A rehabilitation laboratory runs walking trials with people whose right leg is weak after a stroke. They can walk, but the leg tires and trails at toe-off. The laboratory needs a soft walking exoskeleton, worn like clothing, that helps the right hip and knee on level indoor floors and is otherwise unnoticed. It builds five suits a year, each for one participant.

The first wearer is 1.76 m tall, measures 400 mm from hip to knee and 410 mm from knee to ankle, and wears his own shoes. He must be able to stand, sit on an ordinary chair and swing his arms. A helper dresses him without tools. The suit meets sweat and room temperatures of 10 to 30 °C, and its electronics must come off the leg garment for washing. A supervisor must be able to stop the assistance at once, without a jerk.

The maker is a prototype workshop with one machinist and one sewing technician. No part may need a mould or die of its own.

| Need | Target |
|---|---|
| Assistance at full stride | hip 4.5 N m, knee 2.5 N m, at least |
| Stumble | hold twice the full-stride pull |
| Mass, complete | 4.5 kg at most |
| Mass on the weak leg | 0.75 kg at most |
| Hard parts behind the back | within 90 mm |
| Free movement when seated | hip 90°, knee 100° |
| Leg free after stop or power loss | within 1 s |
| Supply | 24 V, 24 W, 2 h of walking |
| Girth at the belt, clothed | 860 to 980 mm |
| Materials and bought work | €4,500 a suit |

---

**What the stride asks**

I take a thigh that swings from 22° ahead to 18° behind, and a knee that straightens from 32° to 3°. A line in front of the hip can act about 0.1 m from the joint, so 4.5 N m needs some 45 N. I size the hip for 60 N and the knee for about 30 N. A stumble doubles that, so everything that carries the pull gets 120 N.

A geared motor is the obvious source. At 200°/s (3.5 rad/s), 4.5 N m is 16 W at the joint, or about 26 W at 60% efficiency, and that is the hip alone against a 24 W supply. It would also need a release, because the leg must be free without power. A plain rubber band needs no supply, but the knee band would pull at about 3 N m on a man who only wants to stand straight.

So I put a band in series with a rope, and the rope on a spool that a clutch can hold. With the clutch open, a light spring takes up the rope and the leg is free. With it shut, the extending joint stretches the band, which pays the energy back at toe-off: ½ × 60 N × 0.06 m = 1.8 J at the hip. There is no motor and no reducer.

**Bands and levers**

The hip rope leaves the belt at the right front and runs to an anchor above the knee. That distance grows from 400 to 479 mm over the stride. I allow a quarter of it for cloth and flesh, which leaves 60 mm for the rubber. A natural rubber band 200 mm long and 30 by 4 mm then stretches 30% and pulls 60 N, a stress of 0.5 MPa. At the end of the stride the straight line passes 87 mm from the hip: 60 × 0.087 = 5.2 N m.

The knee rope runs from the back of the thigh to the calf. Its path grows 53 mm, of which the rubber gets 40. A band 120 mm long and 30 by 2 mm gives 33 N on 88 mm, or 2.9 N m.

Screw holes would cut into the rubber just where it is gripped. Each end turns round a printed wedge instead, which the pull draws under a jaw, so the grip grows with the load and the length can be reset.

**Two clutches on the back**

Clutches on the thigh and shank would save the sheaths, but would load the weak leg. I put both on the back and lead the pull down in 5 mm Bowden sheaths. The knee sheath ends on the thigh, so hip movement does not work the knee band.

A spring-applied brake would use less current, but it locks when power fails. I choose a bought electromagnetic clutch with a fixed field that opens without current: 24 V, 10 W, 2.4 N m, 50 mm across. On a drum radius of 15 mm it holds 160 N. At 20 mm it would hold 120 N, with no reserve. The 30 mm drum is also 25 times the diameter of the 1.2 mm steel rope. With the hip shackle drawn up to its eyelet the drum carries 4.4 turns, so at most five lie side by side: 5 × 1.5 = 7.5 mm of its 8 mm width.

The knee needs less than half this torque. I still use the same unit twice, because a second design costs more in drawings, set-ups and spares than a smaller clutch saves.

The spool runs between two 688 bearings, 44 mm apart. At 120 N the outer one takes 92 N. The armature is screwed to the spool, so the holding torque does not pass through the shaft. The unit stands 65.5 mm off the back plate; with plate, webbing and pad that makes 75 mm.

Each field lies on a milled aluminium bracket, and the bracket on a 3 mm aluminium plate, which spreads the coil's heat. The plate also joins belt, chest and shoulder straps. If he leans on something with 200 N at mid-span, it sees 200 × 350 / 4 = 17.5 N m, or about 98 MPa across the row of strap holes.

**Holding on to a soft leg**

The leggings are sewn from 16 knit panels, cut to 88% of the wearer's standing girths. Knit alone would creep under the pull, so each anchor is sewn to two straps, and its tongue keeps it from tipping. The knee sheath ends in a steel ferrule. The helper lays the rope into an open slot, the rewind spring draws the ferrule home and a latch clicks behind its collar. The rope's ball is hooked into its shackle by hand.

At five suits a year, anchors, jaws, boxes and covers are printed in nylon powder, which needs no mould and lets the anchors follow this wearer's leg. Bearing seat and rope guard are then machined into the printed cap. Spool, bracket, shackle and shaft are cut from bar, and their shapes keep to a few set-ups. Buckles, bearings, eyelets, springs and clutches are bought.

**Knowing when, and letting go**

There is no rigid joint to carry an encoder. Heel and toe films in both shoes and inertial sensors on belt, right thigh and both shins read the gait. The legs' sensor cables part at a plug on each side of the belt. The leg cases unclip and the cable ties open for washing.

Cutting the current at once would let a stretched band throw the spool. At a stop, latches keep each coil switch as it was and 4,400 µF run down through the coils. Each coil has 24² / 10 = 58 Ω, so two in parallel give a time constant of about 0.13 s, one alone 0.25 s, and the clutch slips as a brake on the way.

**Building and service**

The garment is sewn first, then knee stop and sensor cradles go on. Each clutch unit is built up from its bracket: posts, lower bearing, field, rotor, cap, then spring and cover. A shim on the shaft sets the 0.2 mm air gap. Units, driver board and box are screwed to the plate, and the battery goes in just before the box is closed. The plate is then screwed to belt and straps, and the anchors follow with their bands. The adjusters set the rope's slack on the wearer.

**Against the brief**

- Assistance: met by calculation, 5.2 and 2.9 N m at the end of the stride with rubber of 50 Shore A. At 45, a usual tolerance, a sixth less would miss both, so each band's length must be set by its measured pull. The share lost in cloth and flesh is to be tested.
- Stumble: the clutch holds 160 N against 120, and an estimated 145 N when 25 K warm. In a 30 °C room that is 55 °C, and torque that follows the current squared would leave 124 N: it must be measured hot. Seams, the bands' grip in their jaws and the straps' hold on the leg are to be tested.
- Mass: budgeted at 3.8 kg, with about 0.6 kg on the weak leg. Both are to be weighed.
- Depth: met, 75 mm at the clutches and 65.5 mm at the box.
- Sitting: laid out for 100° at the hip and 110° at the knee. The knee sheath is 560 mm long and sitting takes about 534. To be tried on the wearer.
- Arm swing: a guide holds the hip sheath to the belt under the arm; the clearance is not yet tried.
- Dressing without tools: met for buckles, plugs, rope balls and latch. The adjusters' lock nuts need a spanner if the slack is reset, so they must become knurled nuts.
- Washing: met, the leg cases and their cables come off by hand.
- Release: estimated at 0.8 s at most, when one coil alone keeps 4% of its current, to be tested. The stop switch is on top of the box.
- Supply: a 21.6 V, 2.5 Ah pack holds 54 Wh against 48, and a converter feeds the 24 V coils. Each clutch is shut for about three quarters of a stride, so the coils average 15 W; with some 5 W for boards and converters, 2 h take 40 Wh, which the pack covers. The coils still warm the plate by about 25 × 15 / 20 = 19 K, to 49 °C in a room at 30 °C, and may cut walks short on warm days: 2 h at 30 °C are to be tested. Both held without a break would draw about 25 W, so they ease open after two seconds without a step. Walking draws that too while both are shut; the laboratory must say whether 24 W is a mean or a peak.
- Girth: met, 780 to 1,090 mm, because both belt ends adjust.
- Cost: not costed; a priced parts list must settle it before release. The repeated clutch unit, the bought clutches and the printed parts serve it.

Three weak spots remain in the model below, and nobody may walk in the suit until all are cured. The knee sheath's slack hangs unguided behind the seat and can catch, as can the coated line from the driver board to the leggings. That could pull down a man whose leg is weak, so a stretch-cloth cover must hold both against the seat; whether the sheath still straightens freely as he sits, and does not press into him on the chair, is to be tried. The driver board lies open on the back with only varnish against sweat. It works the clutches, so it must get a closed printed cover with sealed cable outlets. Both coils held on would warm the plate by an estimated 25 K, and in a warm room only the pads keep that from the wearer. At 30 °C the plate would reach 55 °C, so a temperature switch, set by measurements under the pads, must ease both clutches open.

design.py (build123d, millimetres) builds the pieces and their assembly, and ends with product, the parts list, where each made piece names the folder of its shop programs. Its other words: bodies: what moves as one, the first standing still; joins: how the copies of a body hold; joints: a tree, each at 0 in the pose drawn; holds_by: the pair that keeps a setting, or hand, or load; flexible: thin and springy; springs: their two ends; cables: drawn only; order: each copy with the way it comes from, and how far; show: about six seconds of the product at work; slack: loose by nature, but captive; slings: cloth or cord fast to two bodies; yearly: how many are made in a year; spec: the ratings, loads, sizes and flows of such a product; drives: what moves each axis; balances: it walks, flies, swims or balances; harnesses: wires and cables with their ends, holds and runs, cut to length. Part 1 of 4:

FILE: design.py
import math
from collections import namedtuple
from functools import cache

from build123d import *


LOW = (Align.CENTER, Align.CENTER, Align.MIN)
HIGH = (Align.CENTER, Align.CENTER, Align.MAX)
CUT, KEEP = Mode.SUBTRACT, Mode.INTERSECT
FLIP = Rot(180, 0, 0)
RIGHT, LEFT = -1, 1  # the wearer walks toward +x
SIDES, NAME = (RIGHT, LEFT), {RIGHT: "Right", LEFT: "Left"}

# ---------------------------------------------------------------- axes: the wearer's own joints
HIP_X, HIP_Y = 10, 90  # spacing of the hips
THIGH, SHANK, ANKLE_H = 400, 410, 88
PELVIC_TILT = 10
SWING = {RIGHT: 12, LEFT: -6.5}  # thigh ahead of the plumb line
SPREAD = {RIGHT: 5, LEFT: 0}
KNEE_BEND = {RIGHT: 40, LEFT: -5}
FOOT_LIFT = {RIGHT: 8, LEFT: KNEE_BEND[LEFT] - SWING[LEFT]}
TOE_OUT = {RIGHT: 18, LEFT: 5}
HIP_RANGE, KNEE_RANGE, ANKLE_RANGE = (-15, 100), (-5, 110), (-20, 10)
HIP_SPREAD, HIP_TWIST = 20, 15  # left free by the cloth
HIP_Z = ANKLE_H + THIGH * math.cos(math.radians(SWING[LEFT])) + SHANK * math.cos(math.radians(FOOT_LIFT[LEFT]))

HIP = {s: Pos(HIP_X, s * HIP_Y, HIP_Z) * Rot(s * SPREAD[s], 0, 0) for s in SIDES}
FEMUR = {s: HIP[s] * Rot(0, -SWING[s], 0) for s in SIDES}
KNEE = {s: FEMUR[s] * Pos(0, 0, -THIGH) * Rot(0, KNEE_BEND[s], 0) for s in SIDES}
ANKLE = {s: KNEE[s] * Pos(0, 0, -SHANK) * Rot(0, -FOOT_LIFT[s], s * TOE_OUT[s]) for s in SIDES}
SOLE = {s: ANKLE[s] * Pos(0, 0, -ANKLE_H) for s in SIDES}
WAIST = Pos(25, 0, 1015) * Rot(0, PELVIC_TILT, 0)

# ---------------------------------------------------------------- the wearer's shape
# Rows: height, back, front, half width
SEAT_ROWS = [(900, -106, 120, 122), (930, -98, 117, 133), (960, -85, 113, 140)]
LEG_ROWS = {
    RIGHT: [(120, -148, -68, 34), (165, -128, -46, 34), (205, -115, -30, 35), (245, -103, -9, 40), (290, -90, 17, 47),
            (340, -70, 49, 54), (385, -47, 76, 56), (435, -21, 107, 55), (480, -3, 139, 56), (520, 7, 156, 58),
            (565, 1, 152, 61), (630, -30, 143, 70), (675, -45, 139, 76), (720, -56, 136, 81), (790, -76, 130, 87),
            (850, -100, 122, 98), *SEAT_ROWS],
    LEFT: [(95, -86, -10, 34), (140, -90, -14, 34), (190, -99, -16, 37), (255, -114, -14, 44), (310, -126, -10, 52),
           (380, -132, -2, 56), (440, -123, 8, 55), (500, -107, 27, 57), (565, -98, 46, 61), (630, -95, 68, 70),
           (720, -95, 90, 81), (790, -100, 105, 86), (850, -105, 117, 98), *SEAT_ROWS],
}
SEAT_MIDDLE = {850: 82, 900: 50, 930: 30, 960: 10}  # above the crotch the legs run together
SIDE_SEAM_X = 15
# Rows: place, back, front, half width, corner radius
CHEST_BACK, CHEST_FRONT, CHEST_HALF, CHEST_R = -57, 153, 158, 85
WAIST_BACK, WAIST_FRONT = -110, 113
TRUNK_ROWS = [
    (Pos(0, 0, 894) * Rot(0, 8, 0), -121, 134, 190, 126), (Pos(0, 0, 932) * Rot(0, 9, 0), -101, 125, 179, 111),
    *[(WAIST * Pos(0, 0, z), WAIST_BACK, WAIST_FRONT - 2, CHEST_HALF, 108) for z in (-48, -20, 20, 50)],
    (WAIST * Pos(0, 0, 105), WAIST_BACK, 108, CHEST_HALF, 98),
    *[(Pos(0, 0, z), CHEST_BACK, CHEST_FRONT, CHEST_HALF, CHEST_R) for z in (1190, 1260, 1330, 1385)],
    (Pos(0, 0, 1440), -49, 153, 172, 80), (Pos(0, 0, 1485), -16, 142, 172, 68),
    (Pos(0, 0, 1512), 14, 115, 152, 46), (Pos(0, 0, 1523), 48, 88, 122, 18),
]
SHIRT_T, HOLLOW_ROWS, CREST_H = 4, 6, 28
BELLY_ROWS = [(955, -85, 112, 150), (1000, -72, 100, 135), (1090, -55, 100, 130)]
SLEEVE_ROWS = [(-115, -72, 72, 50), (-60, -74, 74, 56), (0, -68, 72, 58), (35, -48, 54, 44), (52, -16, 24, 18)]
SLEEVE = {s: Pos(62, s * 182, 1458) * Rot(s * 14, 14, 0) for s in SIDES}
ARM_ROWS = [(797, 40, 78, 8), (825, 10, 99, 16), (870, 5, 101, 19), (910, 7, 86, 19), (945, 8, 72, 21), (1000, -4, 64, 26),
            (1070, -35, 51, 35), (1140, -52, 42, 40), (1220, -62, 33, 39), (1300, -43, 66, 42), (1380, -18, 92, 42)]
ARM = {s: Pos(0, s * 208, 1380) * Rot(s * 2, 0, 0) * Pos(0, 0, -1380) for s in SIDES}
HEAD = Pos(185, 0, 1437) * Rot(0, 35, 0)
NECK, NECK_R = Pos(-55, 0, 105) * Rot(0, 22, 0), 50
HEAD_ROWS = [(0, -22, 8, 16), (15, -42, 20, 38), (50, -78, 36, 58), (100, -116, 52, 71), (150, -122, 66, 75),
             (200, -106, 60, 67), (232, -76, 28, 45), (246, -42, -6, 16)]
HAIRLINE = [(-140, 95), (-85, 105), (-70, 160), (-35, 165), (-20, 120), (20, 160), (90, 150), (90, 260), (-140, 260)]
SHOE_ROWS = [(18, -62, 214, 48), (36, -63, 204, 47), (52, -60, 140, 44), (68, -54, 90, 42), (80, -48, 62, 40)]
SOLE_ROWS = [(0, -60, 205, 47), (9, -65, 218, 50), (18, -65, 220, 50)]
INSOLE_X, INSOLE_L, INSOLE_W, INSOLE_END_R, INSOLE_T = 76, 271, 91, 20, 3  # fills the shoe, whose upper locates it all round
FILM_BACK, FILM_FRONT, HEEL_R, TOE_R, FILM_T = -25, 150, 23, 31, 0.4
FILM_TAIL_X, FILM_TAIL_Y, FILM_TAIL_W, FILM_TAIL_H, FILM_BEND_R, FILM_SOCKET = 7, 36.5, 10, 65, 3, 5
CLIP_L, CLIP_W, CLIP_T, CLIP_LEG, CLIP_DROP, CLIP_TIE = 20, 8, 2.5, 2, 28, 22  # shoe clip
CLIP_GAP, CLIP_BARB, CLIP_BARBS = 0.8, 0.8, (-19, -22)  # a collar of 2 to 4 mm opens the gap, and is gripped with 5 to 12 N
BONE_R, BALL_R, ANKLE_R = 6, 22, 32

# ---------------------------------------------------------------- leggings, tapes and leg straps
KNIT_T, TAPE_T, LEG_STRAP_T = 1, 1, 2
KNIT_CUT, SEAM_ALLOWANCE, HOOK_GAP = 0.88, 10, 0.6  # share of the girth to which the knit is cut; hooks between the layers of a lap
TAPE_W, LEG_STRAP_W, CUFF_W = 20, 25, 38
WAIST_Z, SEAT_HEM_Z = 955, 795
SEAMS = {RIGHT: (-82, -358, -480, -722), LEFT: (-88, -362, -494, -772)}
# Both legs are cut from one block, to the measures of the wearer standing
GIRTHS = [(80, 614), (130, 578), (220, 523), (330, 430), (400, 399), (500, 367), (590, 344), (700, 261), (780, 230)]  # below the hip, girth
PANEL_CUTS = (100, 365, 497, 774)  # hem of the seat, above and below the knee, ankle
WAIST_GIRTH, SEAT_SIDE, SEAT_INSEAM = 820, 164, 20
RISE, SITTING_EASE = {1: 191, -1: 204}, {1: 0, -1: 30}  # from crotch to waist, in front and behind
FLESH = {RIGHT: (725, 600, 350, 160), LEFT: (725, 600, 330, 104)}

Cloth = namedtuple("Cloth", "leg under thick place size pull")  # the part of one layer on the leg that lies in a box


def seat(leg, way):
    """A quarter of the seat, which laps over the thigh panels; way is 1 in front, -1 behind."""
    place = Pos(SIDE_SEAM_X + way * 100, leg * 100, (WAIST_Z + SEAT_HEM_Z) / 2)
    return Cloth(leg, KNIT_T, KNIT_T, place, (200, 200, WAIST_Z - SEAT_HEM_Z), (way, 0, 0))


def panel(leg, level, face):
    """Half of the thigh (0), knee (1) or shank (2); face is 1 outside, -1 inside."""
    top, bottom = SEAMS[leg][level:level + 2]
    place = HIP[leg] * Pos(0, leg * face * 60, (top + bottom) / 2)
    return Cloth(leg, 0, KNIT_T, place, (400, 120, top - bottom), (0, leg * face, 0))


def tape(leg, a, b, width=TAPE_W, under=KNIT_T, thick=TAPE_T, face=1):
    """A strip from a to b, both measured from the hip in the leg's own plane."""
    dx, dz = a[0] - b[0], a[1] - b[1]
    place = HIP[leg] * Pos((a[0] + b[0]) / 2, leg * face * 60, (a[1] + b[1]) / 2) * Rot(0, math.degrees(math.atan2(dx, dz)), 0)
    return Cloth(leg, under, thick, place, (width, 120, math.hypot(dx, dz)), (0, leg * face, 0))


OUTER, INNER = 1, -1
FACES = (OUTER, INNER)
TAPE_LINE = {RIGHT: [(-16, 10), (9, -92), (59, -338), (-12, -488), (-109, -692)],
             LEFT: [(-5, 10), (-10, -100), (-42, -362), (-68, -494), (-60, -770)]}
DOUBLED = 2 * TAPE_T  # on the right thigh the tapes have two plies, and the thigh strap runs between them; the tunnel is drawn solid
SIDE_TAPE = {s: [tape(s, *TAPE_LINE[s][k:k + 2], under=KNIT_T * (2 if k == 0 else 1), thick=DOUBLED if (s, k) == (RIGHT, 1) else TAPE_T)
                 for k in range(4)] for s in SIDES}
NAVY_LINE = [(-35, 35), (-43, -107), (-34, -302)]
NAVY_TAPE = [tape(RIGHT, *NAVY_LINE[:2], under=2 * KNIT_T), tape(RIGHT, *NAVY_LINE[1:], thick=DOUBLED)]
CALF_STRAP = {f: tape(RIGHT, (-112, -600), (18, -457), LEG_STRAP_W, thick=LEG_STRAP_T, face=f) for f in FACES}
SHIN_STRAP = {f: tape(RIGHT, (18, -457), (150, -408), LEG_STRAP_W, thick=LEG_STRAP_T, face=f) for f in FACES}
STOP_STAY = tape(RIGHT, (-8, -300), (44, -338), under=KNIT_T + TAPE_T)  # from the knee stop's pad to the side tape, under the knee strap
GLIDE_PATCH = Cloth(RIGHT, 2 * KNIT_T, TAPE_T, Pos(120, -115, 825), (80, 60, 90), (1, 0, 0))  # slick nylon under the hip shackle
# The planes in which the closed straps go round the body
WAIST_RING, THIGH_RING = Pos(SIDE_SEAM_X, 0, WAIST_Z - CUFF_W / 2 - 1), HIP[RIGHT] * Pos(57, 0, -298)
KNEE_RING = HIP[RIGHT] * Pos(69, 0, -341) * Rot(0, 2, 0)
ANKLE_RING, CUFF_RING = HIP[RIGHT] * Pos(-62, 0, -645) * Rot(0, 28, 0), HIP[RIGHT] * Pos(-91, 0, -717) * Rot(0, 28, 0)
KNEE_BUCKLE_BEARING = -72

DISC_L, DISC_W, DISC_T, DISC_SADDLE_R = 48, 36, 3.5, 90
DISC_SPOTS = [(712, -118), (646, -122)]  # height, bearing from straight ahead
BACKER_D, BACKER_T, TEE_FLANGE_T = 24, 1, 1  # soft patch between a tee nut and the skin
BACKER_DEPTH = KNIT_T + TEE_FLANGE_T + BACKER_T
STUD_D, STUD_SPOTS = 22, [(370, -94), (307, -84)]
TAPE_KEEPER_SPOT, SEAT_TAB_SPOT = (881, -108), (880, -150)

# ---------------------------------------------------------------- harness
WEB_T, PAD_T, SHOULDER_T, PLATE_T = 1.5, 5, 4, 3
BELT_W, CHEST_W, SHOULDER_W, NARROW_W, LINK_W = 50, 38, 50, 25, 20
BUCKLE_T, LOOP_H, LOOP_R = 8, 8, 3
BELT_BUCKLE_L, CHEST_BUCKLE_L, KNEE_BUCKLE_L = 84, 70, 54
BAR_W, TURN_BACK = 8, 22  # the buckle's end bar, round which the webbing turns, and the sewn end beyond it
M3_CLEAR, M4_CLEAR, TEE_HOLE, INSERT_L = 3.4, 4.5, 6.2, 5

PLATE_X = CHEST_BACK - PAD_T - WEB_T  # the face of the back plate toward the wearer
BELT_BACK, BELT_FRONT, BELT_HALF = WAIST_BACK - PAD_T, WAIST_FRONT + PAD_T, 166
PLATE_HALF, PLATE_TOP, PLATE_BOTTOM, PLATE_BEND_R = 66, 1462, -76, 3
PLATE_BREAK = 0.3  # chamfer round the outline and the window, which hands, straps and cables meet
SHOULDER_Y, SHOULDER_FIX_Z, SHOULDER_FIX_GAP, EAR_H = 82, 1384, 20, 44
STRAP_FIX_Y, BELT_FIX_GAP, CHEST_FIX_Z, UNDERARM_FIX_Z, STRAP_SLOPE, UNDERARM_SLOPE = 56, 26, 1222, 1262, 20, 25
BELT_FIXES = GridLocations(2 * STRAP_FIX_Y, BELT_FIX_GAP, 2, 2).locations
PAD_W = 2 * PLATE_HALF + 8
BACK_PAD_Z, BACK_PAD_H, PAD_TONGUE_W, PAD_TONGUE_H = 1192, 166, 96, 226
PLATE_PAD_H, NUT_PAD_W, NUT_PAD_H = 38, 60, 48
FACING_BACK = Plane(origin=(0, 0, 0), x_dir=(0, -1, 0), z_dir=(-1, 0, 0)).location  # x to the wearer's right, y up
UPPER = Pos(PLATE_X - PLATE_T, 0, 0) * FACING_BACK  # outer face of the plate, above and below its bend
LOWER = WAIST * Pos(BELT_BACK - WEB_T - PLATE_T, 0, 0) * FACING_BACK
PLATE_RISE = (UPPER.position.X - LOWER.position.X) / math.sin(math.radians(PELVIC_TILT))  # belt line to bend
PLATE_BEND_Z = (LOWER * Pos(0, PLATE_RISE)).position.Z

# ---------------------------------------------------------------- clutch unit, twice
BASE_W, BASE_T, MOUNT_GAP = 80, 7, 66
POST_D, POST_R, SOCKET_D, POST_SOCKET, SPIGOT_D, SPIGOT_H, POST_THREAD = 11, 33, 10, 2.5, 9.95, 3, 8  # the sockets align the two bearing seats
PILOT_D, PILOT_H, LEAD_IN, M3_SINK = 19.9, 2, 0.4, 6.9
SHIM_T = 0.5  # chosen from 0.2 to 0.8 to set the air gap
WAVE_OD, WAVE_ID, WAVE_T, WAVE_ROOM, WAVE_SET = 15.8, 11.3, 0.25, 1.6, 0.2  # 2.3 high when free; it presses the shaft onto the inner bearing
BEARING_ID, BEARING_OD, BEARING_W, SHOULDER_BORE = 8, 16, 5, 14  # 688 ball bearing
FLANGE_W, FLANGE_T, FLANGE_GAP, FIELD_D, FIELD_H, FIELD_BORE = 52, 2, 43, 50, 18, 20
COIL_ID, COIL_OD, COIL_H, LINING_T = 28, 44, 11, 3
AIR_GAP, ARMATURE_T, LEAF_T, ARMATURE_PCD = 0.2, 3.5, 0.5, 38
ROPE_D, SHEATH_D, DRUM_R = 1.5, 5, 15  # 1.2 mm of steel in a nylon coat; drum radius to the middle of the rope
SPOOL_D, SPOOL_FOOT, DRUM_W, SPOOL_LIP, LIP_D = 46, 5, 8, 2, 32
GUARD_D, GUARD_PLAY, GUARD_SLOT = 32.8, 0.6, 7  # the guard stands 0.65 above the rope, so slack turns cannot cross
ROPE_BALL, NIPPLE_D, ROPE_SLOT, ROPE_PITCH, ROPE_TURNS = 4.5, 5, 2, 1.55, 2.5  # the ball at each end of a rope, its pocket and its slot
DEAD_TURNS = 1.5  # of rope, which stay on the drum when all its travel is paid out
LEAD_R, LEAD_ARC, LEAD_DEPTH, POCKET_DEPTH = 8, 100, 3.7, 5.2  # the channel from the ball in the spool's core runs out along the drum
LEAD_CENTRE = Pos(LEAD_R - DRUM_R, 0)
SPOOL_POCKET = (LEAD_CENTRE * Rot(0, 0, LEAD_ARC) * Pos(-LEAD_R, 0)).position
SPOOL_H = SPOOL_FOOT + DRUM_W + SPOOL_LIP
SHAFT_D, SPACER_D, SPACER_H, SEAT_PLAY = 10, 10.4, 1.8, 0.04
KEY_W, KEY_L, KEY_DEPTH, KEYWAY_TO = 2, 10, 1.2, 5  # DIN 6885 key for an 8 mm shaft
CAP_D, CAP_T, GUARD_T, BOSS_W, BOSS_END = 78, 8, 2, 14, 40
SPRING_W, SPRING_T, SPRING_R0, SPRING_R1, SPRING_TURNS, SLIT_W = 8, 0.25, 5, 18.5, 12, 0.5
COVER_D, COVER_H, COVER_WALL, COVER_EAR_R, EAR_T = 46, 11.5, 2, 28, 3
FIELD_TOP = BASE_T + FIELD_H
LEAF_Z = FIELD_TOP + AIR_GAP + ARMATURE_T
SPOOL_Z = LEAF_Z + LEAF_T
ROPE_Z = SPOOL_Z + SPOOL_FOOT + DRUM_W / 2
CAP_Z = SPOOL_Z + SPOOL_H + SPACER_H
GUARD_H = SPACER_H + SPOOL_LIP + DRUM_W - GUARD_PLAY
POST_Z, POST_L = BASE_T - POST_SOCKET, CAP_Z - BASE_T + 2 * POST_SOCKET
COVER_Z = CAP_Z + CAP_T
SPRING_Z = COVER_Z + 1
SHAFT_FOOT, SHAFT_STEP, SHAFT_TOP = BASE_T - BEARING_W, SPOOL_Z - SHIM_T, SPRING_Z + SPRING_W
UNIT_Y = (82, -MOUNT_GAP / 2)  # hip, knee: above the belt line
UNITS = [LOWER * Pos(0, UNIT_Y[0]) * Rot(0, 0, 90), LOWER * Pos(0, UNIT_Y[1])]
MOUNTS = GridLocations(MOUNT_GAP, MOUNT_GAP, 2, 2).locations
FLANGE_HOLES = GridLocations(FLANGE_GAP, FLANGE_GAP, 2, 2).locations
POSTS = PolarLocations(POST_R, 4).locations
ARMATURE_HOLES = PolarLocations(ARMATURE_PCD / 2, 3, 60).locations
COVER_EARS = PolarLocations(COVER_EAR_R, 2, 45).locations
ROPE_OUT = Pos(DRUM_R, -BOSS_END, ROPE_Z) * Rot(90, 0, 0)
ADJUSTER_THREAD, ADJUSTER_L, ADJUSTER_D, ADJUSTER_HEAD, ADJUSTER_CUP, ADJUSTER_OUT = 6, 16, 12, 11, 8, 7  # M6 x 1
END_CAP_D, END_CAP_L, END_CAP_FLOOR, CUP_PLAY, SET_SCREW_L = 6, 12, 1, 0.1, 3  # a cap is crimped on the sheath, and a set screw holds it in the cup
SET_SCREW = Pos(0, ADJUSTER_D / 2, ADJUSTER_HEAD - 4.5) * Rot(-90, 0, 0)
ROPE_BORE, ADJUSTER_CLEAR, BUSH_D, BUSH_L = 2.5, 6.4, 8, 12.7  # hole of a standard M6 heat-set insert

# ---------------------------------------------------------------- sheath stops, bands and clamps
BELT_CORNERS = [(BELT_FRONT, 80, 25), (90, 135, 25), (22, BELT_HALF, 40), (BELT_BACK, BELT_HALF, 103)]  # x, y, radius


def on_belt(k, side=RIGHT):
    """The outer face of the webbing between corners k and k + 1: x forward, z out of it."""
    a, b = (Vector(x, side * y) for x, y, _ in BELT_CORNERS[k:k + 2])
    return WAIST * Plane((a + b) / 2, a - b, (a - b).cross(Vector(0, 0, -side))).location * Pos(0, 0, WEB_T)


BELT_STOP, BELT_SENSOR = on_belt(0), on_belt(1) * Rot(0, 0, -90)
STOP_W, STOP_H, STOP_T, STOP_WING, KEEPER_T = 40, 46, 14, 7, 4
GUIDE = WAIST * Pos(0, -BELT_HALF - WEB_T, 0) * Rot(90, 0, 0)  # x forward, y up
GUIDE_W, GUIDE_H, GUIDE_T, GUIDE_BORE, GUIDE_L = 38, 46, 2, 6.5, 8
GUIDE_EYE = Pos(0, 17, GUIDE_T + GUIDE_BORE / 2 + 0.5) * Rot(0, 0, 15) * Rot(0, 90, 0)
STOP_HOLES = GridLocations(26, 15, 2, 3).locations
Eyelet = namedtuple("Eyelet", "d length bore rim_d flare_r flare")  # a rope's ceramic mouth
HIP_EYELET, KNEE_EYELET, EYELET_RIM = Eyelet(10, 8, 3, 14, 12, 40), Eyelet(6, 6, 2, 8, 12, 36), 2
# The knee stop is a low mound on a pad, at the outer back of the thigh and beside the line on which he sits
KNEE_STOP_SPOT, STOP_PAD_L, STOP_PAD_W, STOP_PAD_SLOPE = (603, -154), 64, 60, 22
STOP_PAD_TOP = KNIT_T + TAPE_T + PAD_T / math.cos(math.radians(STOP_PAD_SLOPE))
STOP_SADDLE_L, STOP_SADDLE_W, STOP_SADDLE_T, MOUND_L, MOUND_W, MOUND_H = 56, 52, 1.5, 30, 16, 13
FERRULE_D, FERRULE_NOSE, COLLAR_D, COLLAR_L, CRIMP_D, CRIMP_L = 8, 16, 10, 2.5, 6.4, 10
FERRULE_X, FERRULE_Z, FERRULE_PLAY, ROPE_SLEEVE_D = -4, 7, 0.5, 13
LATCH_L, LATCH_T, LATCH_Y, LATCH_GAP, LATCH_ROOM, LATCH_CATCH, LATCH_TAB = 20, 2, 7.5, 0.8, 2.5, 0.8, 12  # 3 N on its tab bend it 0.6%
FERRULE_SEAT = Pos(FERRULE_X, 0, FERRULE_Z) * Rot(0, -90, 0)  # under the collar, z up the sheath
ADJUSTER_SEATS = [*(u * ROPE_OUT for u in UNITS), BELT_STOP * Pos(0, STOP_H / 2, STOP_T / 2) * Rot(-90, 0, 180)]  # y away from the wearer

BAND_W, BAND_T, BAND_L = 30, (4, 2), (200, 120)  # hip, knee; natural rubber of 50 Shore A: 60 and 30 N at 30% stretch
BAND_RANGE = ((0, 150), (-90, 90))  # from hanging folded in deep flexion to 75% stretch
BAND_TAIL, BAND_SPLAY = 26, 32
# Each end of a band turns round a wedge, which the pull draws under a jaw: the grip grows with the load, and the rubber has no holes
WEDGE_X, WEDGE_R, WEDGE_ANGLE, TONGUE_T, TONGUE_END, BAND_SQUEEZE = 12, 4, 30, 1, -15, 0.1  # a push on the tongue frees the band
WEDGE_RAMP = (WEDGE_R * (1 + math.cos(math.radians(WEDGE_ANGLE))) - TONGUE_T) / math.sin(math.radians(WEDGE_ANGLE))
WEDGE_TOE = WEDGE_X - WEDGE_R * math.sin(math.radians(WEDGE_ANGLE)) - WEDGE_RAMP * math.cos(math.radians(WEDGE_ANGLE))
CLAMP_W, CLAMP_HOLES = 45, GridLocations(0, 37.6, 1, 2).locations
JAW_BACK, BAR_BACK, JAW_FRONT, JAW_PLAY, KNOB_X, KNOB_L = -12, -8, 7, 0.8, -7, 10
JAW_H = [2 * thick + 7.5 for thick in BAND_T]
THROAT = [2 * thick * (1 - BAND_SQUEEZE) + TONGUE_T for thick in BAND_T]
SHACKLE_T, SHACKLE_ROUND, SHACKLE_TIP, SHACKLE_TIP_W = 5, 2, 44, 16
HOOK_X, HOOK_H, HOOK_BORE, HOOK_DEPTH, BALL_Z = 28, 7, 4.7, 9, 3  # slotted socket into which the rope's ball is hooked by hand
BALL = Pos(HOOK_X + HOOK_DEPTH - ROPE_BALL / 2, 0, BALL_Z)
# A ball plunger stands 0.8 into the socket behind the rope's ball, which clicks past it with 9 N; a slack rope pushes with under 1 N
PLUNGER_D, PLUNGER_L, PLUNGER_BALL, PLUNGER_STROKE, PLUNGER_BEHIND, PLUNGER_FACE = 4, 9, 2.5, 0.8, 2.2, 5
PLUNGER = BALL * Pos(-PLUNGER_BEHIND, HOOK_BORE / 2 + PLUNGER_L) * Rot(-90, 0, 0)
ANCHOR_L, SADDLE_W, SADDLE_T, STITCH_D = 22, 54, 3, 1.8
SADDLE_REACH, SADDLE_TONGUE_W = (56, -62), 26  # each anchor's tongue reaches a second strap

# A strap: its path (x, y, corner radius), with the thickness to the right of it; holes (x, y, across, d); slope of its edges along x; its hanging end
Strap = namedtuple("Strap", "path width thick holes slope tail", defaults=((), 0, None))
# A strip of flats and folds, and where it starts. A fold has its place in the blank, on the middle line; the last has no angle and is the end
Strip = namedtuple("Strip", "width thick folds place", defaults=(Location(),))
Fold = namedtuple("Fold", "place skew angle radius")


def crease(thick, skew, angle, radius):
    """The length that a fold takes along the strip."""
    return math.radians(abs(angle)) * (radius + thick / 2) / math.cos(math.radians(skew))


def fold_lines(thick, f):
    """Where a fold begins and ends in the blank: y along the crease."""
    return [f.place * Pos(way * crease(thick, *f[1:]) / 2, 0) * Rot(0, 0, f.skew) for way in (-1, 1)]


def fold_pivot(thick, f):
    return Pos(0, 0, thick + f.radius if f.angle > 0 else -f.radius)


def part_way(thick, f, share):
    """The section so far round a fold, seen from its first."""
    pivot, drift = fold_pivot(thick, f), crease(thick, *f[1:]) * math.sin(math.radians(f.skew))
    return pivot * Rot(0, -f.angle * share, 0) * pivot.inverse() * Pos(0, -drift * share)


def folded(thick, folds):
    """Where the blank lies beyond these folds."""
    place = Location()
    for f in folds:
        before, after = fold_lines(thick, f)
        place = Plane(place * before * part_way(thick, f, 1) * after.inverse()).location
    return place


def strip_end(s):
    return folded(s.thick, s.folds) * s.folds[-1].place


def straight(thick, steps, place=Location()):
    """The folds of a straight blank. A step is a flat's length, then the angle, skew and inner radius of the fold after it."""
    folds = []
    for run, *fold in steps:
        angle, skew, radius = (*fold, *(0, 0, thick)[len(fold):])
        half = crease(thick, skew, angle, radius) / 2
        folds.append(Fold(place * Pos(run + half, 0), skew, angle, radius))
        place = place * Pos(run + 2 * half, 0)
    return folds


def webbing(width, thick, *steps):
    return Strip(width, thick, straight(thick, steps))


def both_sides(half):
    return [*half, *((x, -y, r) for x, y, r in reversed(half))]


def buckle_loop(x, buckle, back=TURN_BACK):
    """The end of a strap, turned back round the buckle's bar."""
    turn = buckle / 2 - BAR_W - WEB_T
    return [(x + LOOP_H, turn + back, 0), (x + LOOP_H, turn, LOOP_R), (x, turn, LOOP_R)]


def buckled(x, buckle, corners):
    """Sewn round the buckle's left bar; on the right it runs through the adjusting bar and on into its tail."""
    return buckle_loop(x, buckle) + both_sides(buckle_loop(x, buckle, LOOP_R + 2) + corners)[3:]


def tucked(gap, past):
    """The belt's left end, from its tip: it lies back along the belt from the buckle, and ends so far along the second side."""
    corners = [Vector(BELT_FRONT, 0), *(Vector(x, y) for x, y, _ in BELT_CORNERS[:3])]
    normals = [(b - a).cross(Vector(0, 0, 1)).normalized() for a, b in zip(corners, corners[1:])]
    bends = [corner + (a + b) * gap / (1 + a.dot(b)) for corner, a, b in zip(corners[1:], normals, normals[1:])]
    tip = corners[2] + (corners[3] - corners[2]) * past + normals[2] * gap
    return [(tip.X, tip.Y, 0), *((bends[k].X, bends[k].Y, BELT_CORNERS[k][2] + gap) for k in (1, 0)), (BELT_FRONT + LOOP_H, BELT_BUCKLE_L / 2 + LOOP_R, 20)]


def band(length, thick):
    """From the tail at the anchor, round both wedges, to the short end at the shackle."""
    ease = 2 * thick * math.tan(math.radians(WEDGE_ANGLE / 2))
    ramp, turn = WEDGE_RAMP - ease, (180 + WEDGE_ANGLE, 0, WEDGE_R)
    s = webbing(BAND_W, thick, (BAND_TAIL, -BAND_SPLAY), (WEDGE_TOE - ease - BAR_BACK + 1, -WEDGE_ANGLE), (ramp, *turn),
                (length + 2 * WEDGE_X, *turn), (ramp, -WEDGE_ANGLE), (WEDGE_TOE - ease - JAW_BACK + 1,))
    return s._replace(place=Pos(-WEDGE_X, 0) * (folded(thick, s.folds[:3]) * fold_lines(thick, s.folds[2])[1]).inverse())


CHEST_DEPTH = CHEST_FRONT - CHEST_BACK + PAD_T
CHEST_CORNERS = [(CHEST_DEPTH, CHEST_HALF, CHEST_R), (0, CHEST_HALF, CHEST_R)]
FIX_HOLES = [(0, s * STRAP_FIX_Y, 0, TEE_HOLE) for s in SIDES]
BELT_TAIL = webbing(BELT_W, WEB_T, (BELT_W / 2 + 1, -180, 45), (28, 46), (26, -36, -35), (74, 10, 35), (92, -70), (15,))
CHEST_TAIL = webbing(CHEST_W, WEB_T, (CHEST_W / 2 + 1, -180, 45), (22, 16), (18, -14, -30), (11, -15, -30), (42,))
# Both ends of the belt run through adjusting bars. The left takes up 125 mm or lets out 140, the right takes up 45: girths of 780 to 1090
TUCK_H = 2 * WEB_T + HOOK_GAP
BELT = Strap(tucked(TUCK_H, 0.85) + buckled(BELT_FRONT, BELT_BUCKLE_L, BELT_CORNERS)[1:], BELT_W, WEB_T,
             [*((BELT_BACK, fix.position.X, fix.position.Y, TEE_HOLE) for fix in BELT_FIXES),
              *((BELT_BACK, s * MOUNT_GAP / 2, 0, 9) for s in SIDES),  # room for two clinch nuts
              *((*(WAIST.inverse() * BELT_STOP * hole * Pos(0, 0, -WEB_T)).position, M3_CLEAR) for hole in STOP_HOLES)], tail=BELT_TAIL)
BELT_PAD_END = [a + (b - a) / 6 for a, b in zip(BELT_CORNERS[1][:2], BELT_CORNERS[2])]
BELT_PAD = Strap(both_sides([(*BELT_PAD_END, 0), *BELT_CORNERS[2:]])[::-1], 86, PAD_T)
LUMBAR_PAD = Strap(both_sides([(-4, BELT_HALF, 0), BELT_CORNERS[-1]])[::-1], 60, PAD_T)
CHEST_STRAP = Strap(buckled(CHEST_DEPTH, CHEST_BUCKLE_L, CHEST_CORNERS), CHEST_W, WEB_T, FIX_HOLES, -STRAP_SLOPE, CHEST_TAIL)
UNDERARM_STRAP = Strap(both_sides([(CHEST_DEPTH, SHOULDER_Y - SHOULDER_W / 2, 0), *CHEST_CORNERS]), CHEST_W, WEB_T, FIX_HOLES, UNDERARM_SLOPE)
SHOULDER_TOP, SHOULDER_BACK, SHOULDER_FRONT = 1524, PLATE_X + SHOULDER_T, CHEST_FRONT + WEB_T
SHOULDER_STRAP = Strap([(SHOULDER_FRONT, 1378, 0), (SHOULDER_FRONT, 1472, 60), (108, SHOULDER_TOP, 60), (15, SHOULDER_TOP, 90),
                        (SHOULDER_BACK, 1432, 80), (SHOULDER_BACK, SHOULDER_FIX_Z - EAR_H / 2, 0)], SHOULDER_W, SHOULDER_T,
                       [(SHOULDER_BACK, SHOULDER_FIX_Z + s * SHOULDER_FIX_GAP / 2, 0, TEE_HOLE) for s in SIDES])
BANDS = [band(length, thick) for length, thick in zip(BAND_L, BAND_T)]
CHEST_FRONT_Z = CHEST_FIX_Z - (CHEST_DEPTH + LOOP_H / 2) * math.tan(math.radians(STRAP_SLOPE))

FACING_FRONT = Plane(origin=(0, 0, 0), x_dir=(0, 1, 0), z_dir=(1, 0, 0)).location
HANGING = Rot(0, 90, 0)  # x down, z forward
SLIDER_L, SLIDER_T, SLIDER_Z, RUNG_D, RUNG_GAP, LOOP_L = 32, 8, 1415, 2 * WEB_T, 12, 22  # ladder lock; length of a strap keeper
BELT_BUCKLE = WAIST * Pos(BELT_FRONT, 0, 0) * FACING_FRONT
CHEST_BUCKLE = Pos(CHEST_FRONT, 0, CHEST_FRONT_Z) * FACING_FRONT
WEB_FRONT, WEB_TOP, WEB_BACK = SHOULDER_FRONT + SHOULDER_T, SHOULDER_TOP + SHOULDER_T, SHOULDER_BACK - SHOULDER_T
SLIDERS = [Pos(WEB_FRONT, s * SHOULDER_Y, SLIDER_Z) * HANGING for s in SIDES]
KEEPERS = [Pos(0, s * SHOULDER_Y, 0) * place for s in SIDES for place in (Pos(72, 0, WEB_TOP), Pos(-18, 0, 1483.3) * Rot(0, -51, 0) * Pos(0, 0, SHOULDER_T))]
# Narrow webbing runs along each padded strap, through its keepers, and is sewn round the top rung of the ladder lock
SHOULDER_WEB = Strap([(WEB_BACK - WEB_T, 1408, 0), (WEB_BACK - WEB_T, 1454, 20), (-32, 1474.8, 20), (12.4, WEB_TOP + WEB_T, 95.5), (110.5, WEB_TOP + WEB_T, 65.5),
                      (WEB_FRONT + WEB_T, 1474.1, 65.5), (WEB_FRONT + WEB_T, SLIDER_Z + RUNG_GAP + 2, 0)], NARROW_W, WEB_T,
                     tail=webbing(NARROW_W, WEB_T, (2, -190), (14,)))
SHOULDER_PLANES = [Pos(0, s * SHOULDER_Y, 0) * Rot(90, 0, 0) for s in SIDES]
LINK_BEARING = 42
LINKS = [Pos(CHEST_FRONT - CHEST_R, s * (CHEST_HALF - CHEST_R), 1366) * Rot(0, 0, s * LINK_BEARING) * Pos(CHEST_R + WEB_T, 0, 0) * HANGING for s in SIDES]
LINK_STRAP = webbing(LINK_W, WEB_T, (228,))
# A shoulder tail is sewn to the underarm strap, rises onto the padded strap, turns round the ladder lock's middle rung, is pinched under its lip and hangs free
SHOULDER_TAIL = webbing(NARROW_W, WEB_T, (36, 30), (6.8, -30), (46, 180), (19, -10), (26, -12, -40), (28, 18, 40), (28, -10, -40), (28, 10, 40), (89, 180), (12,))
SHOULDER_TAILS = [slider * Rot(0, 0, 180) * (folded(WEB_T, SHOULDER_TAIL.folds[:2]) * fold_lines(WEB_T, SHOULDER_TAIL.folds[2])[0]).inverse() for slider in SLIDERS]
LOOSE_END = webbing(LINK_W, WEB_T, (20, 25), (17, 15), (30,))
LOOSE_END_AT = Pos(CHEST_FRONT + LOOP_H, 38, CHEST_FRONT_Z + 18) * HANGING
BELT_TAB = webbing(15, WEB_T, (25, 20), (6,))  # red tab on the tail, beyond the buckle's bar
BELT_TAB_AT = WAIST * Pos(BELT_FRONT + LOOP_H - 2 * WEB_T, -52, 0) * HANGING * Rot(0, 0, 180)
BELT_KEEPER = on_belt(1, LEFT) * Pos(0, 0, -WEB_T)  # the belt is sewn to its pad behind and on the right; on the left it slides through this
REAR_STRAP = webbing(NARROW_W, WEB_T, (16, 20, -30), (9, 20, -30), (21, -17, 30), (9, -17, 30), (64,))
REAR_TAB = webbing(12, 3, (12, 95), (38,))
PLATE_PADS = [LOWER * Pos(0, y, -PLATE_T - WEB_T - PAD_T) for y in (-(BELT_PAD.width + PLATE_PAD_H) / 2, (BELT_PAD.width + PLATE_PAD_H) / 2 + LUMBAR_PAD.width)]
NUT_PADS = [*(UPPER * Pos(-s * SHOULDER_Y, SHOULDER_FIX_Z, -PLATE_T - SHOULDER_T - PAD_T) for s in SIDES), BELT_STOP * Pos(0, 0, -WEB_T - KEEPER_T - PAD_T)]
REAR_STRAP_AT = Pos(-107.5, -48, 905) * Rot(0, 0, 180) * HANGING

# ---------------------------------------------------------------- hub box, boards and sensors
BOX_W, BOX_H, BOX_D, LID_D, BOX_WALL, BOX_R, BOX_Z = 150, 190, 42, 14, 2.5, 5, 1390
BOX = UPPER * Pos(0, BOX_Z)
HOOD_W, HOOD_H, OUTLET_Z, GROMMET_HOLE, GROMMET_BORE, BOX_FOOT = 44, 16, 25, 10, 4, 3
PACK_W, PACK_L, PACK_PLAY = 38, 174, 0.5
CUSHION_W, CUSHION_L, CUSHION_T, CUSHION_ROOM = 30, 140, 5, 3.4  # foam on the pack, squeezed a third
PACK_X = BOX_W / 2 - BOX_WALL - PACK_PLAY - PACK_W / 2
PACK_LEAD_Y, PACK_LEAD_Z = 60, 32
LID_HOLES = GridLocations(52, BOX_H - 13, 2, 2).locations
HUB_X, HUB_W, HUB_H, HUB_Z, BOARD_T = -22, 80, 100, 9, 1.6
BOX_HOLES = [Pos(HUB_X, -5) * hole for hole in GridLocations(70, 134, 2, 2).locations]
HUB_HOLES = GridLocations(HUB_W - 9, HUB_H - 9, 2, 2).locations
HUB = BOX * Pos(HUB_X, 0, HUB_Z)
SWITCH_SEAT = Pos(0, BOX_H / 2, 20) * Rot(-90, 0, 0)
JACK_SEAT = Pos(-BOX_W / 2, 74, 26) * Rot(0, -90, 0)
OUTLET_SEAT = Pos(0, -BOX_H / 2 - HOOD_H, OUTLET_Z) * Rot(90, 0, 0)
DRIVER_W, DRIVER_H, DRIVER_Z, STANDOFF_H = 92, 56, 1219, 25
DRIVER_HOLES = GridLocations(DRIVER_W - 9, DRIVER_H - 9, 2, 2).locations
DRIVER = UPPER * Pos(0, DRIVER_Z, STANDOFF_H - PLATE_T)
SENSOR_L, SENSOR_W, SENSOR_T, SENSOR_Z, SENSOR_PLUG_X = 42, 16, 1, 3, 23
SENSOR_HOLES = GridLocations(22, 0, 2, 1).locations
SENSOR_CABLE_D, TIE_MOUNT_H, TIE_ON_CAP = 3, 2.5, 22
CASE_WALL, CASE_FLOOR, CASE_R, CASE_RIM, CASE_POST_R = 2, 1.5, 5, 10, 2.6
GASKET_T, GASKET_ROOM, TAPPING_L = 2, 1.4, 10  # the lid is screwed down onto posts, and squeezes the sponge 30%
CASE_H, CASE_CABLE_Z = CASE_RIM + GASKET_ROOM, SENSOR_Z + SENSOR_T + 1.5
GLAND_THREAD, GLAND_HOLE, GLAND_SHANK, GLAND_FLATS, GLAND_NUT_T, GLAND_L, GLAND_SEAL_Z = 6, 6.3, 5, 8, 2.5, 9, 6  # M6 x 1
CRADLE_T, CRADLE_PLAY, LEDGE, SNAP_W, SNAP_T, SNAP_BARB = 1.5, 0.3, 1, 20, 1, 0.7  # a case clicks into its cradle with 12 N
Case = namedtuple("Case", "length width shift screws ends")  # shift: of the board; ends: those at which a cable enters
SHIN_CASE, BELT_CASE = Case(72, 21, 0, GridLocations(56, 12, 2, 2).locations, (-1, 1)), Case(58, 44, 5.5, [Pos(-15, 13), Pos(15, -13)], (-1,))
SHIN_SPOTS = {RIGHT: (410, -54), LEFT: (330, 54)}
THIGH_SPOT = (706, -70)


# ================================================================ shapes that several pieces share
def oval(back, front, half, y=0.0, widest=None):
    """A section of a limb: two half ellipses that meet at its widest line."""
    widest = (back + front) / 2 if widest is None else widest
    turns = [math.radians(a) for a in range(15, 360, 30)]
    points = [Vector(widest + math.cos(a) * (front - widest if math.cos(a) > 0 else widest - back), y + half * math.sin(a)) for a in turns]
    with BuildSketch() as section:
        make_face([Edge.make_spline(points, periodic=True, parameters=list(range(len(points) + 1)))])
    return section.sketch


def limb(rows, grow=0):
    sections = [Pos(0, 0, z) * oval(back - grow, front + grow, half + grow) for z, back, front, half in rows]
    with BuildPart() as part:
        loft(sections)
    return part.part


def leg_y(leg, z):
    return leg * SEAT_MIDDLE.get(z, HIP_Y + (HIP_Z - z) * math.tan(math.radians(SPREAD[leg])))


@cache
def leg_form(leg, grow):
    """A leg from the ankle to the waist, under so many millimetres of cloth."""
    sections = [Pos(0, 0, z) * oval(back - grow, front + grow, half + grow, leg_y(leg, z), SIDE_SEAM_X if z > 780 else None)
                for z, back, front, half in LEG_ROWS[leg]]
    with BuildPart() as part:
        loft(sections)
    return part.part


def on_leg(leg, z, bearing, grow=KNIT_T):
    """A place on the cloth: x down the leg, z out of it."""
    _, back, front, _ = min(LEG_ROWS[leg], key=lambda row: abs(row[0] - z))
    ray = Axis(((back + front) / 2, leg_y(leg, z), z), Vector(1, 0, 0).rotate(Axis.Z, bearing))
    point, normal = max(leg_form(leg, grow).find_intersection_points(ray), key=lambda hit: hit[0].dot(ray.direction))
    down = -(FEMUR[leg] if z > KNEE[leg].position.Z else KNEE[leg]).z_axis.direction
    return Plane(point, down - normal * down.dot(normal), normal).location


def round_belt(side, angle, height, dip=0, out=WEB_T):
    """A place on the belt's rear curve: x forward and dipped, z out of it."""
    r = BELT_CORNERS[-1][2]
    centre = WAIST * Pos(BELT_BACK + r, side * (BELT_HALF - r), height)
    return centre * Rot(0, 0, -side * angle) * Pos(-r - out, 0, 0) * FACING_BACK * Rot(0, 0, -90 - side * (90 - dip))


def round_leg(plane, bearings, grow=KNIT_T):
    """Places on the cloth where it cuts that plane: x round the leg, z out of it."""
    seats = []
    for bearing in bearings:
        ray = (plane * Rot(0, 0, bearing)).x_axis
        leg = LEFT if (ray.position + ray.direction).Y > 0 else RIGHT
        point, normal = max(leg_form(leg, grow).find_intersection_points(ray), key=lambda hit: hit[0].dot(ray.direction))
        seats.append(Plane(point, plane.z_axis.direction.cross(normal), normal))
    return seats


def ribbon(width, thick, seats, lead, trail):
    """A strip that touches each seat and curves from one to the next, with straight steps before and after."""
    *folds, first = straight(thick, lead)
    start = seats[0].location * (folded(thick, folds) * first.place).inverse()
    for a, b in zip(seats, seats[1:]):
        axis, chord, angle = a.z_dir.cross(b.z_dir).normalized(), b.origin - a.origin, a.z_dir.get_angle(b.z_dir)
        into, out = axis.cross(a.z_dir), axis.cross(b.z_dir)
        near = chord.dot(b.z_dir) / into.dot(b.z_dir)
        far = (chord - into * near).dot(out)
        drift, reach = chord.dot(axis) / (near + far), 0.8 * min(near, far)
        shape = (-math.degrees(math.atan(drift)), -angle, reach / math.tan(math.radians(angle / 2)))
        before = Plane(a.origin + (into + axis * drift) * (near - reach), into, a.z_dir).location
        folds.append(Fold((start * folded(thick, folds)).inverse() * before * Rot(0, 0, -shape[0]) * Pos(crease(thick, *shape) / 2, 0), *shape))
    return Strip(width, thick, folds + straight(thick, trail, (start * folded(thick, folds)).inverse() * seats[-1].location), start)


def cuff(width, thick, seats, lap):
    """Two-faced hook-and-loop cloth, drawn tight and lapped on itself over so many seats."""
    rise = thick + HOOK_GAP
    return ribbon(width, thick, [*seats[:-1], seats[-1].offset(rise / 2), *(seat.offset(rise) for seat in seats[:lap])], [(1,)], [(4,)])


def knee_strap():
    """Sewn round the buckle's front bar, and drawn tight through its rear one. From there to the inner panel it slides over the tapes,
    which gives 80 mm of take-up; the tail lets out 50. Gives the strap and the buckle's place."""
    seat, *seats = round_leg(KNEE_RING, [KNEE_BUCKLE_BEARING + turn for turn in (0, *range(43, 308, 24))])
    chord, bar = seats[0].origin - seats[-1].origin, BAR_W - 2 * LEG_STRAP_T
    buckle = Plane(seat.origin, chord - seat.z_dir * chord.dot(seat.z_dir), seat.z_dir).location * Pos(0, 0, TAPE_T)
    ends = [Plane(buckle * Pos(way * (KNEE_BUCKLE_L / 2 - LEG_STRAP_T), 0)) for way in (1, -1)]
    tail = [(bar, 180), (8, 30), (34, 20), (22,)]
    return ribbon(LEG_STRAP_W, LEG_STRAP_T, [ends[0], *seats, ends[1]], [(10, -20, 8), (2.5, 52), (5, 180), (bar,)], tail), buckle


WAISTBAND = cuff(CUFF_W, TAPE_T, round_leg(WAIST_RING, [half + turn for half in (0, 180) for turn in (25, 55, 78, 102, 125, 155)], 2 * KNIT_T), 2)
THIGH_STRAP = cuff(CUFF_W, TAPE_T, round_leg(THIGH_RING, range(15, 375, 30)), 3)
ANKLE_STRAP = cuff(LEG_STRAP_W, LEG_STRAP_T, round_leg(ANKLE_RING, range(45, 405, 30)), 4)
ANKLE_CUFF = cuff(CUFF_W, LEG_STRAP_T, round_leg(CUFF_RING, range(-15, 345, 30)), 4)
KNEE_STRAP, KNEE_BUCKLE = knee_strap()
DISCS = [on_leg(RIGHT, *spot) for spot in DISC_SPOTS]
STUDS = [on_leg(RIGHT, *spot) for spot in STUD_SPOTS]
TAPE_KEEPER = on_leg(RIGHT, *TAPE_KEEPER_SPOT, 2 * KNIT_T) * Rot(0, 0, -SWING[RIGHT])
SEAT_TAB_AT = on_leg(RIGHT, *SEAT_TAB_SPOT, 2 * KNIT_T) * Rot(0, 0, -115) * Pos(-12, 0)
CRADLES = [*(on_leg(s, *SHIN_SPOTS[s]) for s in SIDES), on_leg(RIGHT, *THIGH_SPOT)]
*SHIN_SENSORS, THIGH_SENSOR = (cradle * Pos(0, 0, CRADLE_T) for cradle in CRADLES)
CASE_SEATS = [(BELT_CASE, BELT_SENSOR), *((SHIN_CASE, place) for place in (*SHIN_SENSORS, THIGH_SENSOR))]
SENSORS = [place * Pos(case.shift, 0) for case, place in CASE_SEATS]
TIES = [tie for s in SIDES for tie in (  # what each mount is sewn or stuck to, and its place
    (f"{NAME[s]} thigh outer-1", on_leg(s, 782, s * 72)), (f"{NAME[s]} thigh outer-1", on_leg(s, 634, s * 68)),
    (f"{NAME[s]} shank outer-1", on_leg(s, SHIN_SPOTS[s][0] - 115, s * 56)))]
TIES += [(f"Bearing cap-{n}", LOWER * Pos(-s * TIE_ON_CAP, UNIT_Y[n - 1] + s * (-1) ** n * TIE_ON_CAP, COVER_Z) * Rot(0, 0, -90)) for s in SIDES for n in (1, 2)]
KNEE_STOP = on_leg(RIGHT, *KNEE_STOP_SPOT, STOP_PAD_TOP)
STOP_PAD = Cloth(RIGHT, KNIT_T + TAPE_T, STOP_PAD_TOP - KNIT_T - TAPE_T, KNEE_STOP, (STOP_PAD_L, STOP_PAD_W, 50), (0, 0, 1))
FERRULE = KNEE_STOP * FERRULE_SEAT
ROPE_MOUTHS = [BELT_STOP * Pos(0, -STOP_H / 2, STOP_T / 2) * Rot(90, 0, 0), FERRULE * Pos(0, 0, -FERRULE_NOSE) * FLIP]


def band_line(origin, mouth, bearing):
    """The seat of a band on its anchor: x toward the rope's mouth, z away from the leg."""
    along = (mouth.position - Vector(origin)).normalized()
    out = Vector(1, 0, 0).rotate(Axis.Z, bearing)
    return Plane(origin, along, out - along * out.dot(along)).location


ANCHORS = [band_line((160, -143, 552), ROPE_MOUTHS[0], -24), band_line((-88, -160, 328), ROPE_MOUTHS[1], -158)]
CLAMPS = [anchor * Pos(length, 0, 0) for anchor, length in zip(ANCHORS, BAND_L)]

BAND_ENDS = [(clamp, anchor * Rot(0, 0, 180)) for clamp, anchor in zip(CLAMPS, ANCHORS)]  # x toward the wedge


def cloth(c, holes=()):
    """Cloth as it lies on the leg."""
    home = c.place.inverse()
    outside, inside = home * leg_form(c.leg, c.under + c.thick), home * leg_form(c.leg, c.under)
    with BuildPart() as part:
        Box(*c.size)
        add(outside, mode=KEEP)
        add(inside, mode=CUT)
        for hole in holes:
            with Locations(home * hole):
                Cylinder(M4_CLEAR / 2, 10, mode=CUT)
    return part.part


def strap_path(s):
    with BuildLine() as line:
        FilletPolyline([corner[:2] for corner in s.path], radius=[corner[2] for corner in s.path[1:-1]])
    return line.wire()


def strap(s):
    """Webbing or padding that follows a path."""
    path, rise = strap_path(s), 300 * math.tan(math.radians(s.slope))
    end = Plane(path @ 1 + Vector(0, 0, (path @ 1).X * rise / 300), path % 1, (path % 1).cross(Vector(0, 0, 1)))
    tail = s.tail and end.location * strip(s.tail)
    holes = [(Plane((x, y, across), z_dir=path.tangent_at(Vector(x, y)).cross(Vector(0, 0, 1))), d) for x, y, across, d in s.holes]
    with BuildPart() as part:
        with BuildSketch():
            with BuildLine():
                add(path)
                offset(amount=s.thick, side=Side.RIGHT)
            make_face()
        extrude(amount=s.width / 2 + abs(rise), both=True)
        if s.slope:
            with BuildSketch(Plane.XZ):
                Polygon((-300, -rise - s.width / 2), (300, rise - s.width / 2), (300, rise + s.width / 2), (-300, -rise + s.width / 2), align=None)
            extrude(amount=300, both=True, mode=KEEP)
            inside = part.faces().filter_by(lambda face: all(path.distance_to((v.X, v.Y)) < 0.01 for v in face.vertices()))
            thicken(inside[0], amount=-s.thick, mode=Mode.REPLACE)  # the edges are square to the webbing
            thicken(inside[1:], amount=-s.thick)
        for plane, d in holes:
            with Locations(plane):
                Cylinder(d / 2, 2 * s.thick + 1, mode=CUT)
        if s.tail:
            add(tail)
    return part.part


def strip(s):
    """Flat after flat, with a round fold between each two; a skew fold runs on as a helix."""
    start = [(0, s.width / 2), (0, -s.width / 2)]
    with BuildPart() as part:
        for k, f in enumerate(s.folds):
            place, (before, after) = folded(s.thick, s.folds[:k]), fold_lines(s.thick, f)
            span, steps = s.width / math.cos(math.radians(f.skew)), 3 + int(abs(f.angle) / 20)
            with BuildSketch(place):
                Polygon(*start, *(tuple((before * Pos(0, y)).position)[:2] for y in (-span / 2, span / 2)), align=None)
            extrude(amount=s.thick)
            if f.angle:
                for step in range(steps + 1 if f.skew else 1):
                    with BuildSketch(place * before * part_way(s.thick, f, step / steps) * Pos(0, 0, s.thick / 2) * HANGING):
                        Rectangle(s.thick, span)
                if f.skew:
                    loft()
                else:
                    revolve(axis=(place * before * fold_pivot(s.thick, f) * Rot(0, 0, 180 * (f.angle > 0))).y_axis, revolution_arc=abs(f.angle))
            start = [tuple((after * Pos(0, y)).position)[:2] for y in (span / 2, -span / 2)]
    return part.part


REAR_TAB_AT = REAR_STRAP_AT * strip_end(REAR_STRAP) * Pos(-22, 0, REAR_STRAP.thick)
REAR_TAB_END = REAR_TAB_AT * strip_end(REAR_TAB) * Pos(-2, 0, REAR_TAB.thick / 2)


def ring(outer, inner, height):
    with BuildPart() as part:
        with BuildSketch():
            Circle(outer / 2)
            Circle(inner / 2, mode=CUT)
        extrude(amount=height)
    return part.part


# ================================================================ the wearer; the soft flesh at hips and knees is left out
@cache
def make_wearer_trunk():
    sleeve = limb(SLEEVE_ROWS)
    with BuildPart() as part:
        for wall, rows, mode in ((0, TRUNK_ROWS, Mode.ADD), (SHIRT_T, TRUNK_ROWS[:HOLLOW_ROWS], CUT)):
            for place, back, front, half, radius in rows:
                with BuildSketch(place * Pos((back + front) / 2, 0, -wall / 4)):
                    RectangleRounded(front - back - 2 * wall, 2 * (half - wall), radius - wall)
            loft(mode=mode)
        add([SLEEVE[s] * sleeve for s in SIDES])
        with Locations(HEAD * NECK * Pos(0, 0, -95)):
            Cylinder(NECK_R + 5, 60, align=HIGH)
    return part.part


def make_wearer_hips():
    belly, hollow = limb(BELLY_ROWS), limb(BELLY_ROWS, -SHIRT_T)
    crests = [Cloth(s, KNIT_T - 8, 8, Pos(-60, s * 100, WAIST_Z - CREST_H / 2), (200, 200, CREST_H), None) for s in SIDES]
    crests = [c.place * cloth(c) for c in crests]  # the leggings hang on these
    with BuildPart() as part:
        add(belly)
        add(hollow, mode=CUT)
        split(bisect_by=Plane(TRUNK_ROWS[HOLLOW_ROWS - 1][0] * Pos(0, 0, -SHIRT_T / 4)), keep=Keep.BOTTOM)
        add(crests)
        for s in SIDES:
            with Locations(Pos(HIP[s].position) * Rot(-s * 32, 0, 0)):
                Cylinder(BONE_R, 96, align=LOW)
                Sphere(BALL_R, mode=CUT)
    return part.part


@cache
def make_wearer_head():
    skull, trunk = limb(HEAD_ROWS), HEAD.inverse() * make_wearer_trunk()
    nose = limb([(46, 20, 44, 12), (56, 20, 56, 17), (80, 25, 54, 12), (108, 30, 52, 7)])
    with BuildPart() as part:
        add([skull, nose])
        with Locations(NECK):
            Cylinder(NECK_R, 100, align=HIGH)
        add(trunk, mode=CUT)
    return part.part


def make_wearer_hair():
    mop, head = Pos(0, 0, 4) * limb(HEAD_ROWS, 7), make_wearer_head()
    with BuildPart() as part:
        with BuildSketch(Plane.XZ):
            Polygon(*HAIRLINE, align=None)
        extrude(amount=100, both=True)
        add(mop, mode=KEEP)
        add(head, mode=CUT)
    return part.part


def make_wearer_arm(side):
    arm, trunk = ARM[side] * limb(ARM_ROWS), make_wearer_trunk()
    with BuildPart() as part:
        add(arm)
        add(trunk, mode=CUT)
    return part.part


def make_wearer_thigh(leg):
    top, bottom = FLESH[leg][:2]
    flesh = leg_form(leg, 0)
    with BuildPart() as part:
        with Locations((0, 0, bottom)):
            Box(500, 500, top - bottom, align=LOW)
        add(flesh, mode=KEEP)
        with Locations(FEMUR[leg]):
            Cylinder(BONE_R, THIGH, align=HIGH)
            with Locations((0, 0, 0), (0, 0, -THIGH)):
                Sphere(BALL_R)
        if leg == RIGHT:
            with Locations(DISCS):  # the flesh gives under the backing discs
                Cylinder(BACKER_D / 2 + 0.5, 2 * BACKER_DEPTH, mode=CUT)
    return part.part


def make_wearer_shank(leg):
    top, bottom = FLESH[leg][2:]
    flesh = leg_form(leg, 0)
    with BuildPart() as part:
        with Locations((0, 0, bottom)):
            Box(500, 500, top - bottom, align=LOW)
        add(flesh, mode=KEEP)
        split(bisect_by=Plane(KNEE[leg] * Pos(0, 0, 16 - SHANK)))
        with Locations(KNEE[leg]):
            Cylinder(BONE_R, SHANK, align=HIGH)
            Sphere(BALL_R, mode=CUT)
            with Locations((0, 0, -SHANK)):
                Sphere(ANKLE_R)
    return part.part


def film_outline():
    """Two rounds and their tangents."""
    lean = math.asin((TOE_R - HEEL_R) / (FILM_FRONT - FILM_BACK))
    (x0, y0), (x1, y1) = ((x - r * math.sin(lean), r * math.cos(lean)) for x, r in ((FILM_BACK, HEEL_R), (FILM_FRONT, TOE_R)))
    with BuildSketch() as outline:
        with BuildLine():
            Line((x0, -y0), (x1, -y1))
            ThreePointArc((x1, -y1), (FILM_FRONT + TOE_R, 0), (x1, y1))
            Line((x1, y1), (x0, y0))
            ThreePointArc((x0, y0), (FILM_BACK - HEEL_R, 0), (x0, -y0))
        make_face()
    return outline.sketch


def footprint(grow=0):
    """The floor of the shoe: heel and toe rounds, and a long arc on each side."""
    ends, swell, r = INSOLE_L / 2 - INSOLE_END_R, INSOLE_W / 2 - INSOLE_END_R, INSOLE_END_R + grow
    lean = 2 * math.atan(swell / ends)
    x, y = ends + r * math.sin(lean), r * math.cos(lean)
    with BuildSketch() as outline:
        with BuildLine():
            for k in (-1, 1):
                ThreePointArc((INSOLE_X + k * x, -y), (INSOLE_X + k * (ends + r), 0), (INSOLE_X + k * x, y))
                ThreePointArc((INSOLE_X - x, k * y), (INSOLE_X, k * (swell + r)), (INSOLE_X + x, k * y))
        make_face()
    return outline.sketch


def make_wearer_shoe():
    upper, bed = limb(SHOE_ROWS), Pos(0, 0, SHOE_ROWS[0][0]) * footprint(0.5)
    with BuildPart() as part:
        add(upper)
        extrude(bed, amount=INSOLE_T + FILM_T, both=True, mode=CUT)
        with Locations((0, 0, ANKLE_H)):
            Sphere(ANKLE_R, mode=CUT)
        with Locations((FILM_TAIL_X, 0, SHOE_ROWS[0][0] + INSOLE_T)), GridLocations(0, 2 * FILM_TAIL_Y + CLIP_LEG - FILM_T, 1, 2):
            Box(CLIP_L + 1, CLIP_LEG + 2 * FILM_T, ANKLE_H, align=LOW, mode=CUT)  # room beside the foot for the film's tail and its clip
    return part.part


def make_wearer_sole():
    return limb(SOLE_ROWS)


# ================================================================ leggings
def make_right_seat_front():
    return cloth(seat(RIGHT, 1))


def make_right_seat_back():
    return cloth(seat(RIGHT, -1))


def make_right_thigh_outer():
    return cloth(panel(RIGHT, 0, OUTER), DISCS)


def make_right_thigh_inner():
    return cloth(panel(RIGHT, 0, INNER))


def make_right_knee_outer():
    return cloth(panel(RIGHT, 1, OUTER))


def make_right_knee_inner():
    return cloth(panel(RIGHT, 1, INNER))


def make_right_shank_outer():
    return cloth(panel(RIGHT, 2, OUTER))


def make_right_shank_inner():
    return cloth(panel(RIGHT, 2, INNER))


def make_right_seat_tape():
    return cloth(SIDE_TAPE[RIGHT][0])


def make_right_thigh_tape():
    return cloth(SIDE_TAPE[RIGHT][1])


def make_right_knee_tape():
    return cloth(SIDE_TAPE[RIGHT][2])


def make_right_shank_tape():
    return cloth(SIDE_TAPE[RIGHT][3])


def make_left_seat_front():
    return cloth(seat(LEFT, 1))


def make_left_seat_back():
    return cloth(seat(LEFT, -1))


def make_left_thigh_outer():
    return cloth(panel(LEFT, 0, OUTER))


def make_left_thigh_inner():
    return cloth(panel(LEFT, 0, INNER))


def make_left_knee_outer():
    return cloth(panel(LEFT, 1, OUTER))


def make_left_knee_inner():
    return cloth(panel(LEFT, 1, INNER))


def make_left_shank_outer():
    return cloth(panel(LEFT, 2, OUTER))


def make_left_shank_inner():
    return cloth(panel(LEFT, 2, INNER))


def make_left_seat_tape():
    return cloth(SIDE_TAPE[LEFT][0])


def make_left_thigh_tape():
    return cloth(SIDE_TAPE[LEFT][1])
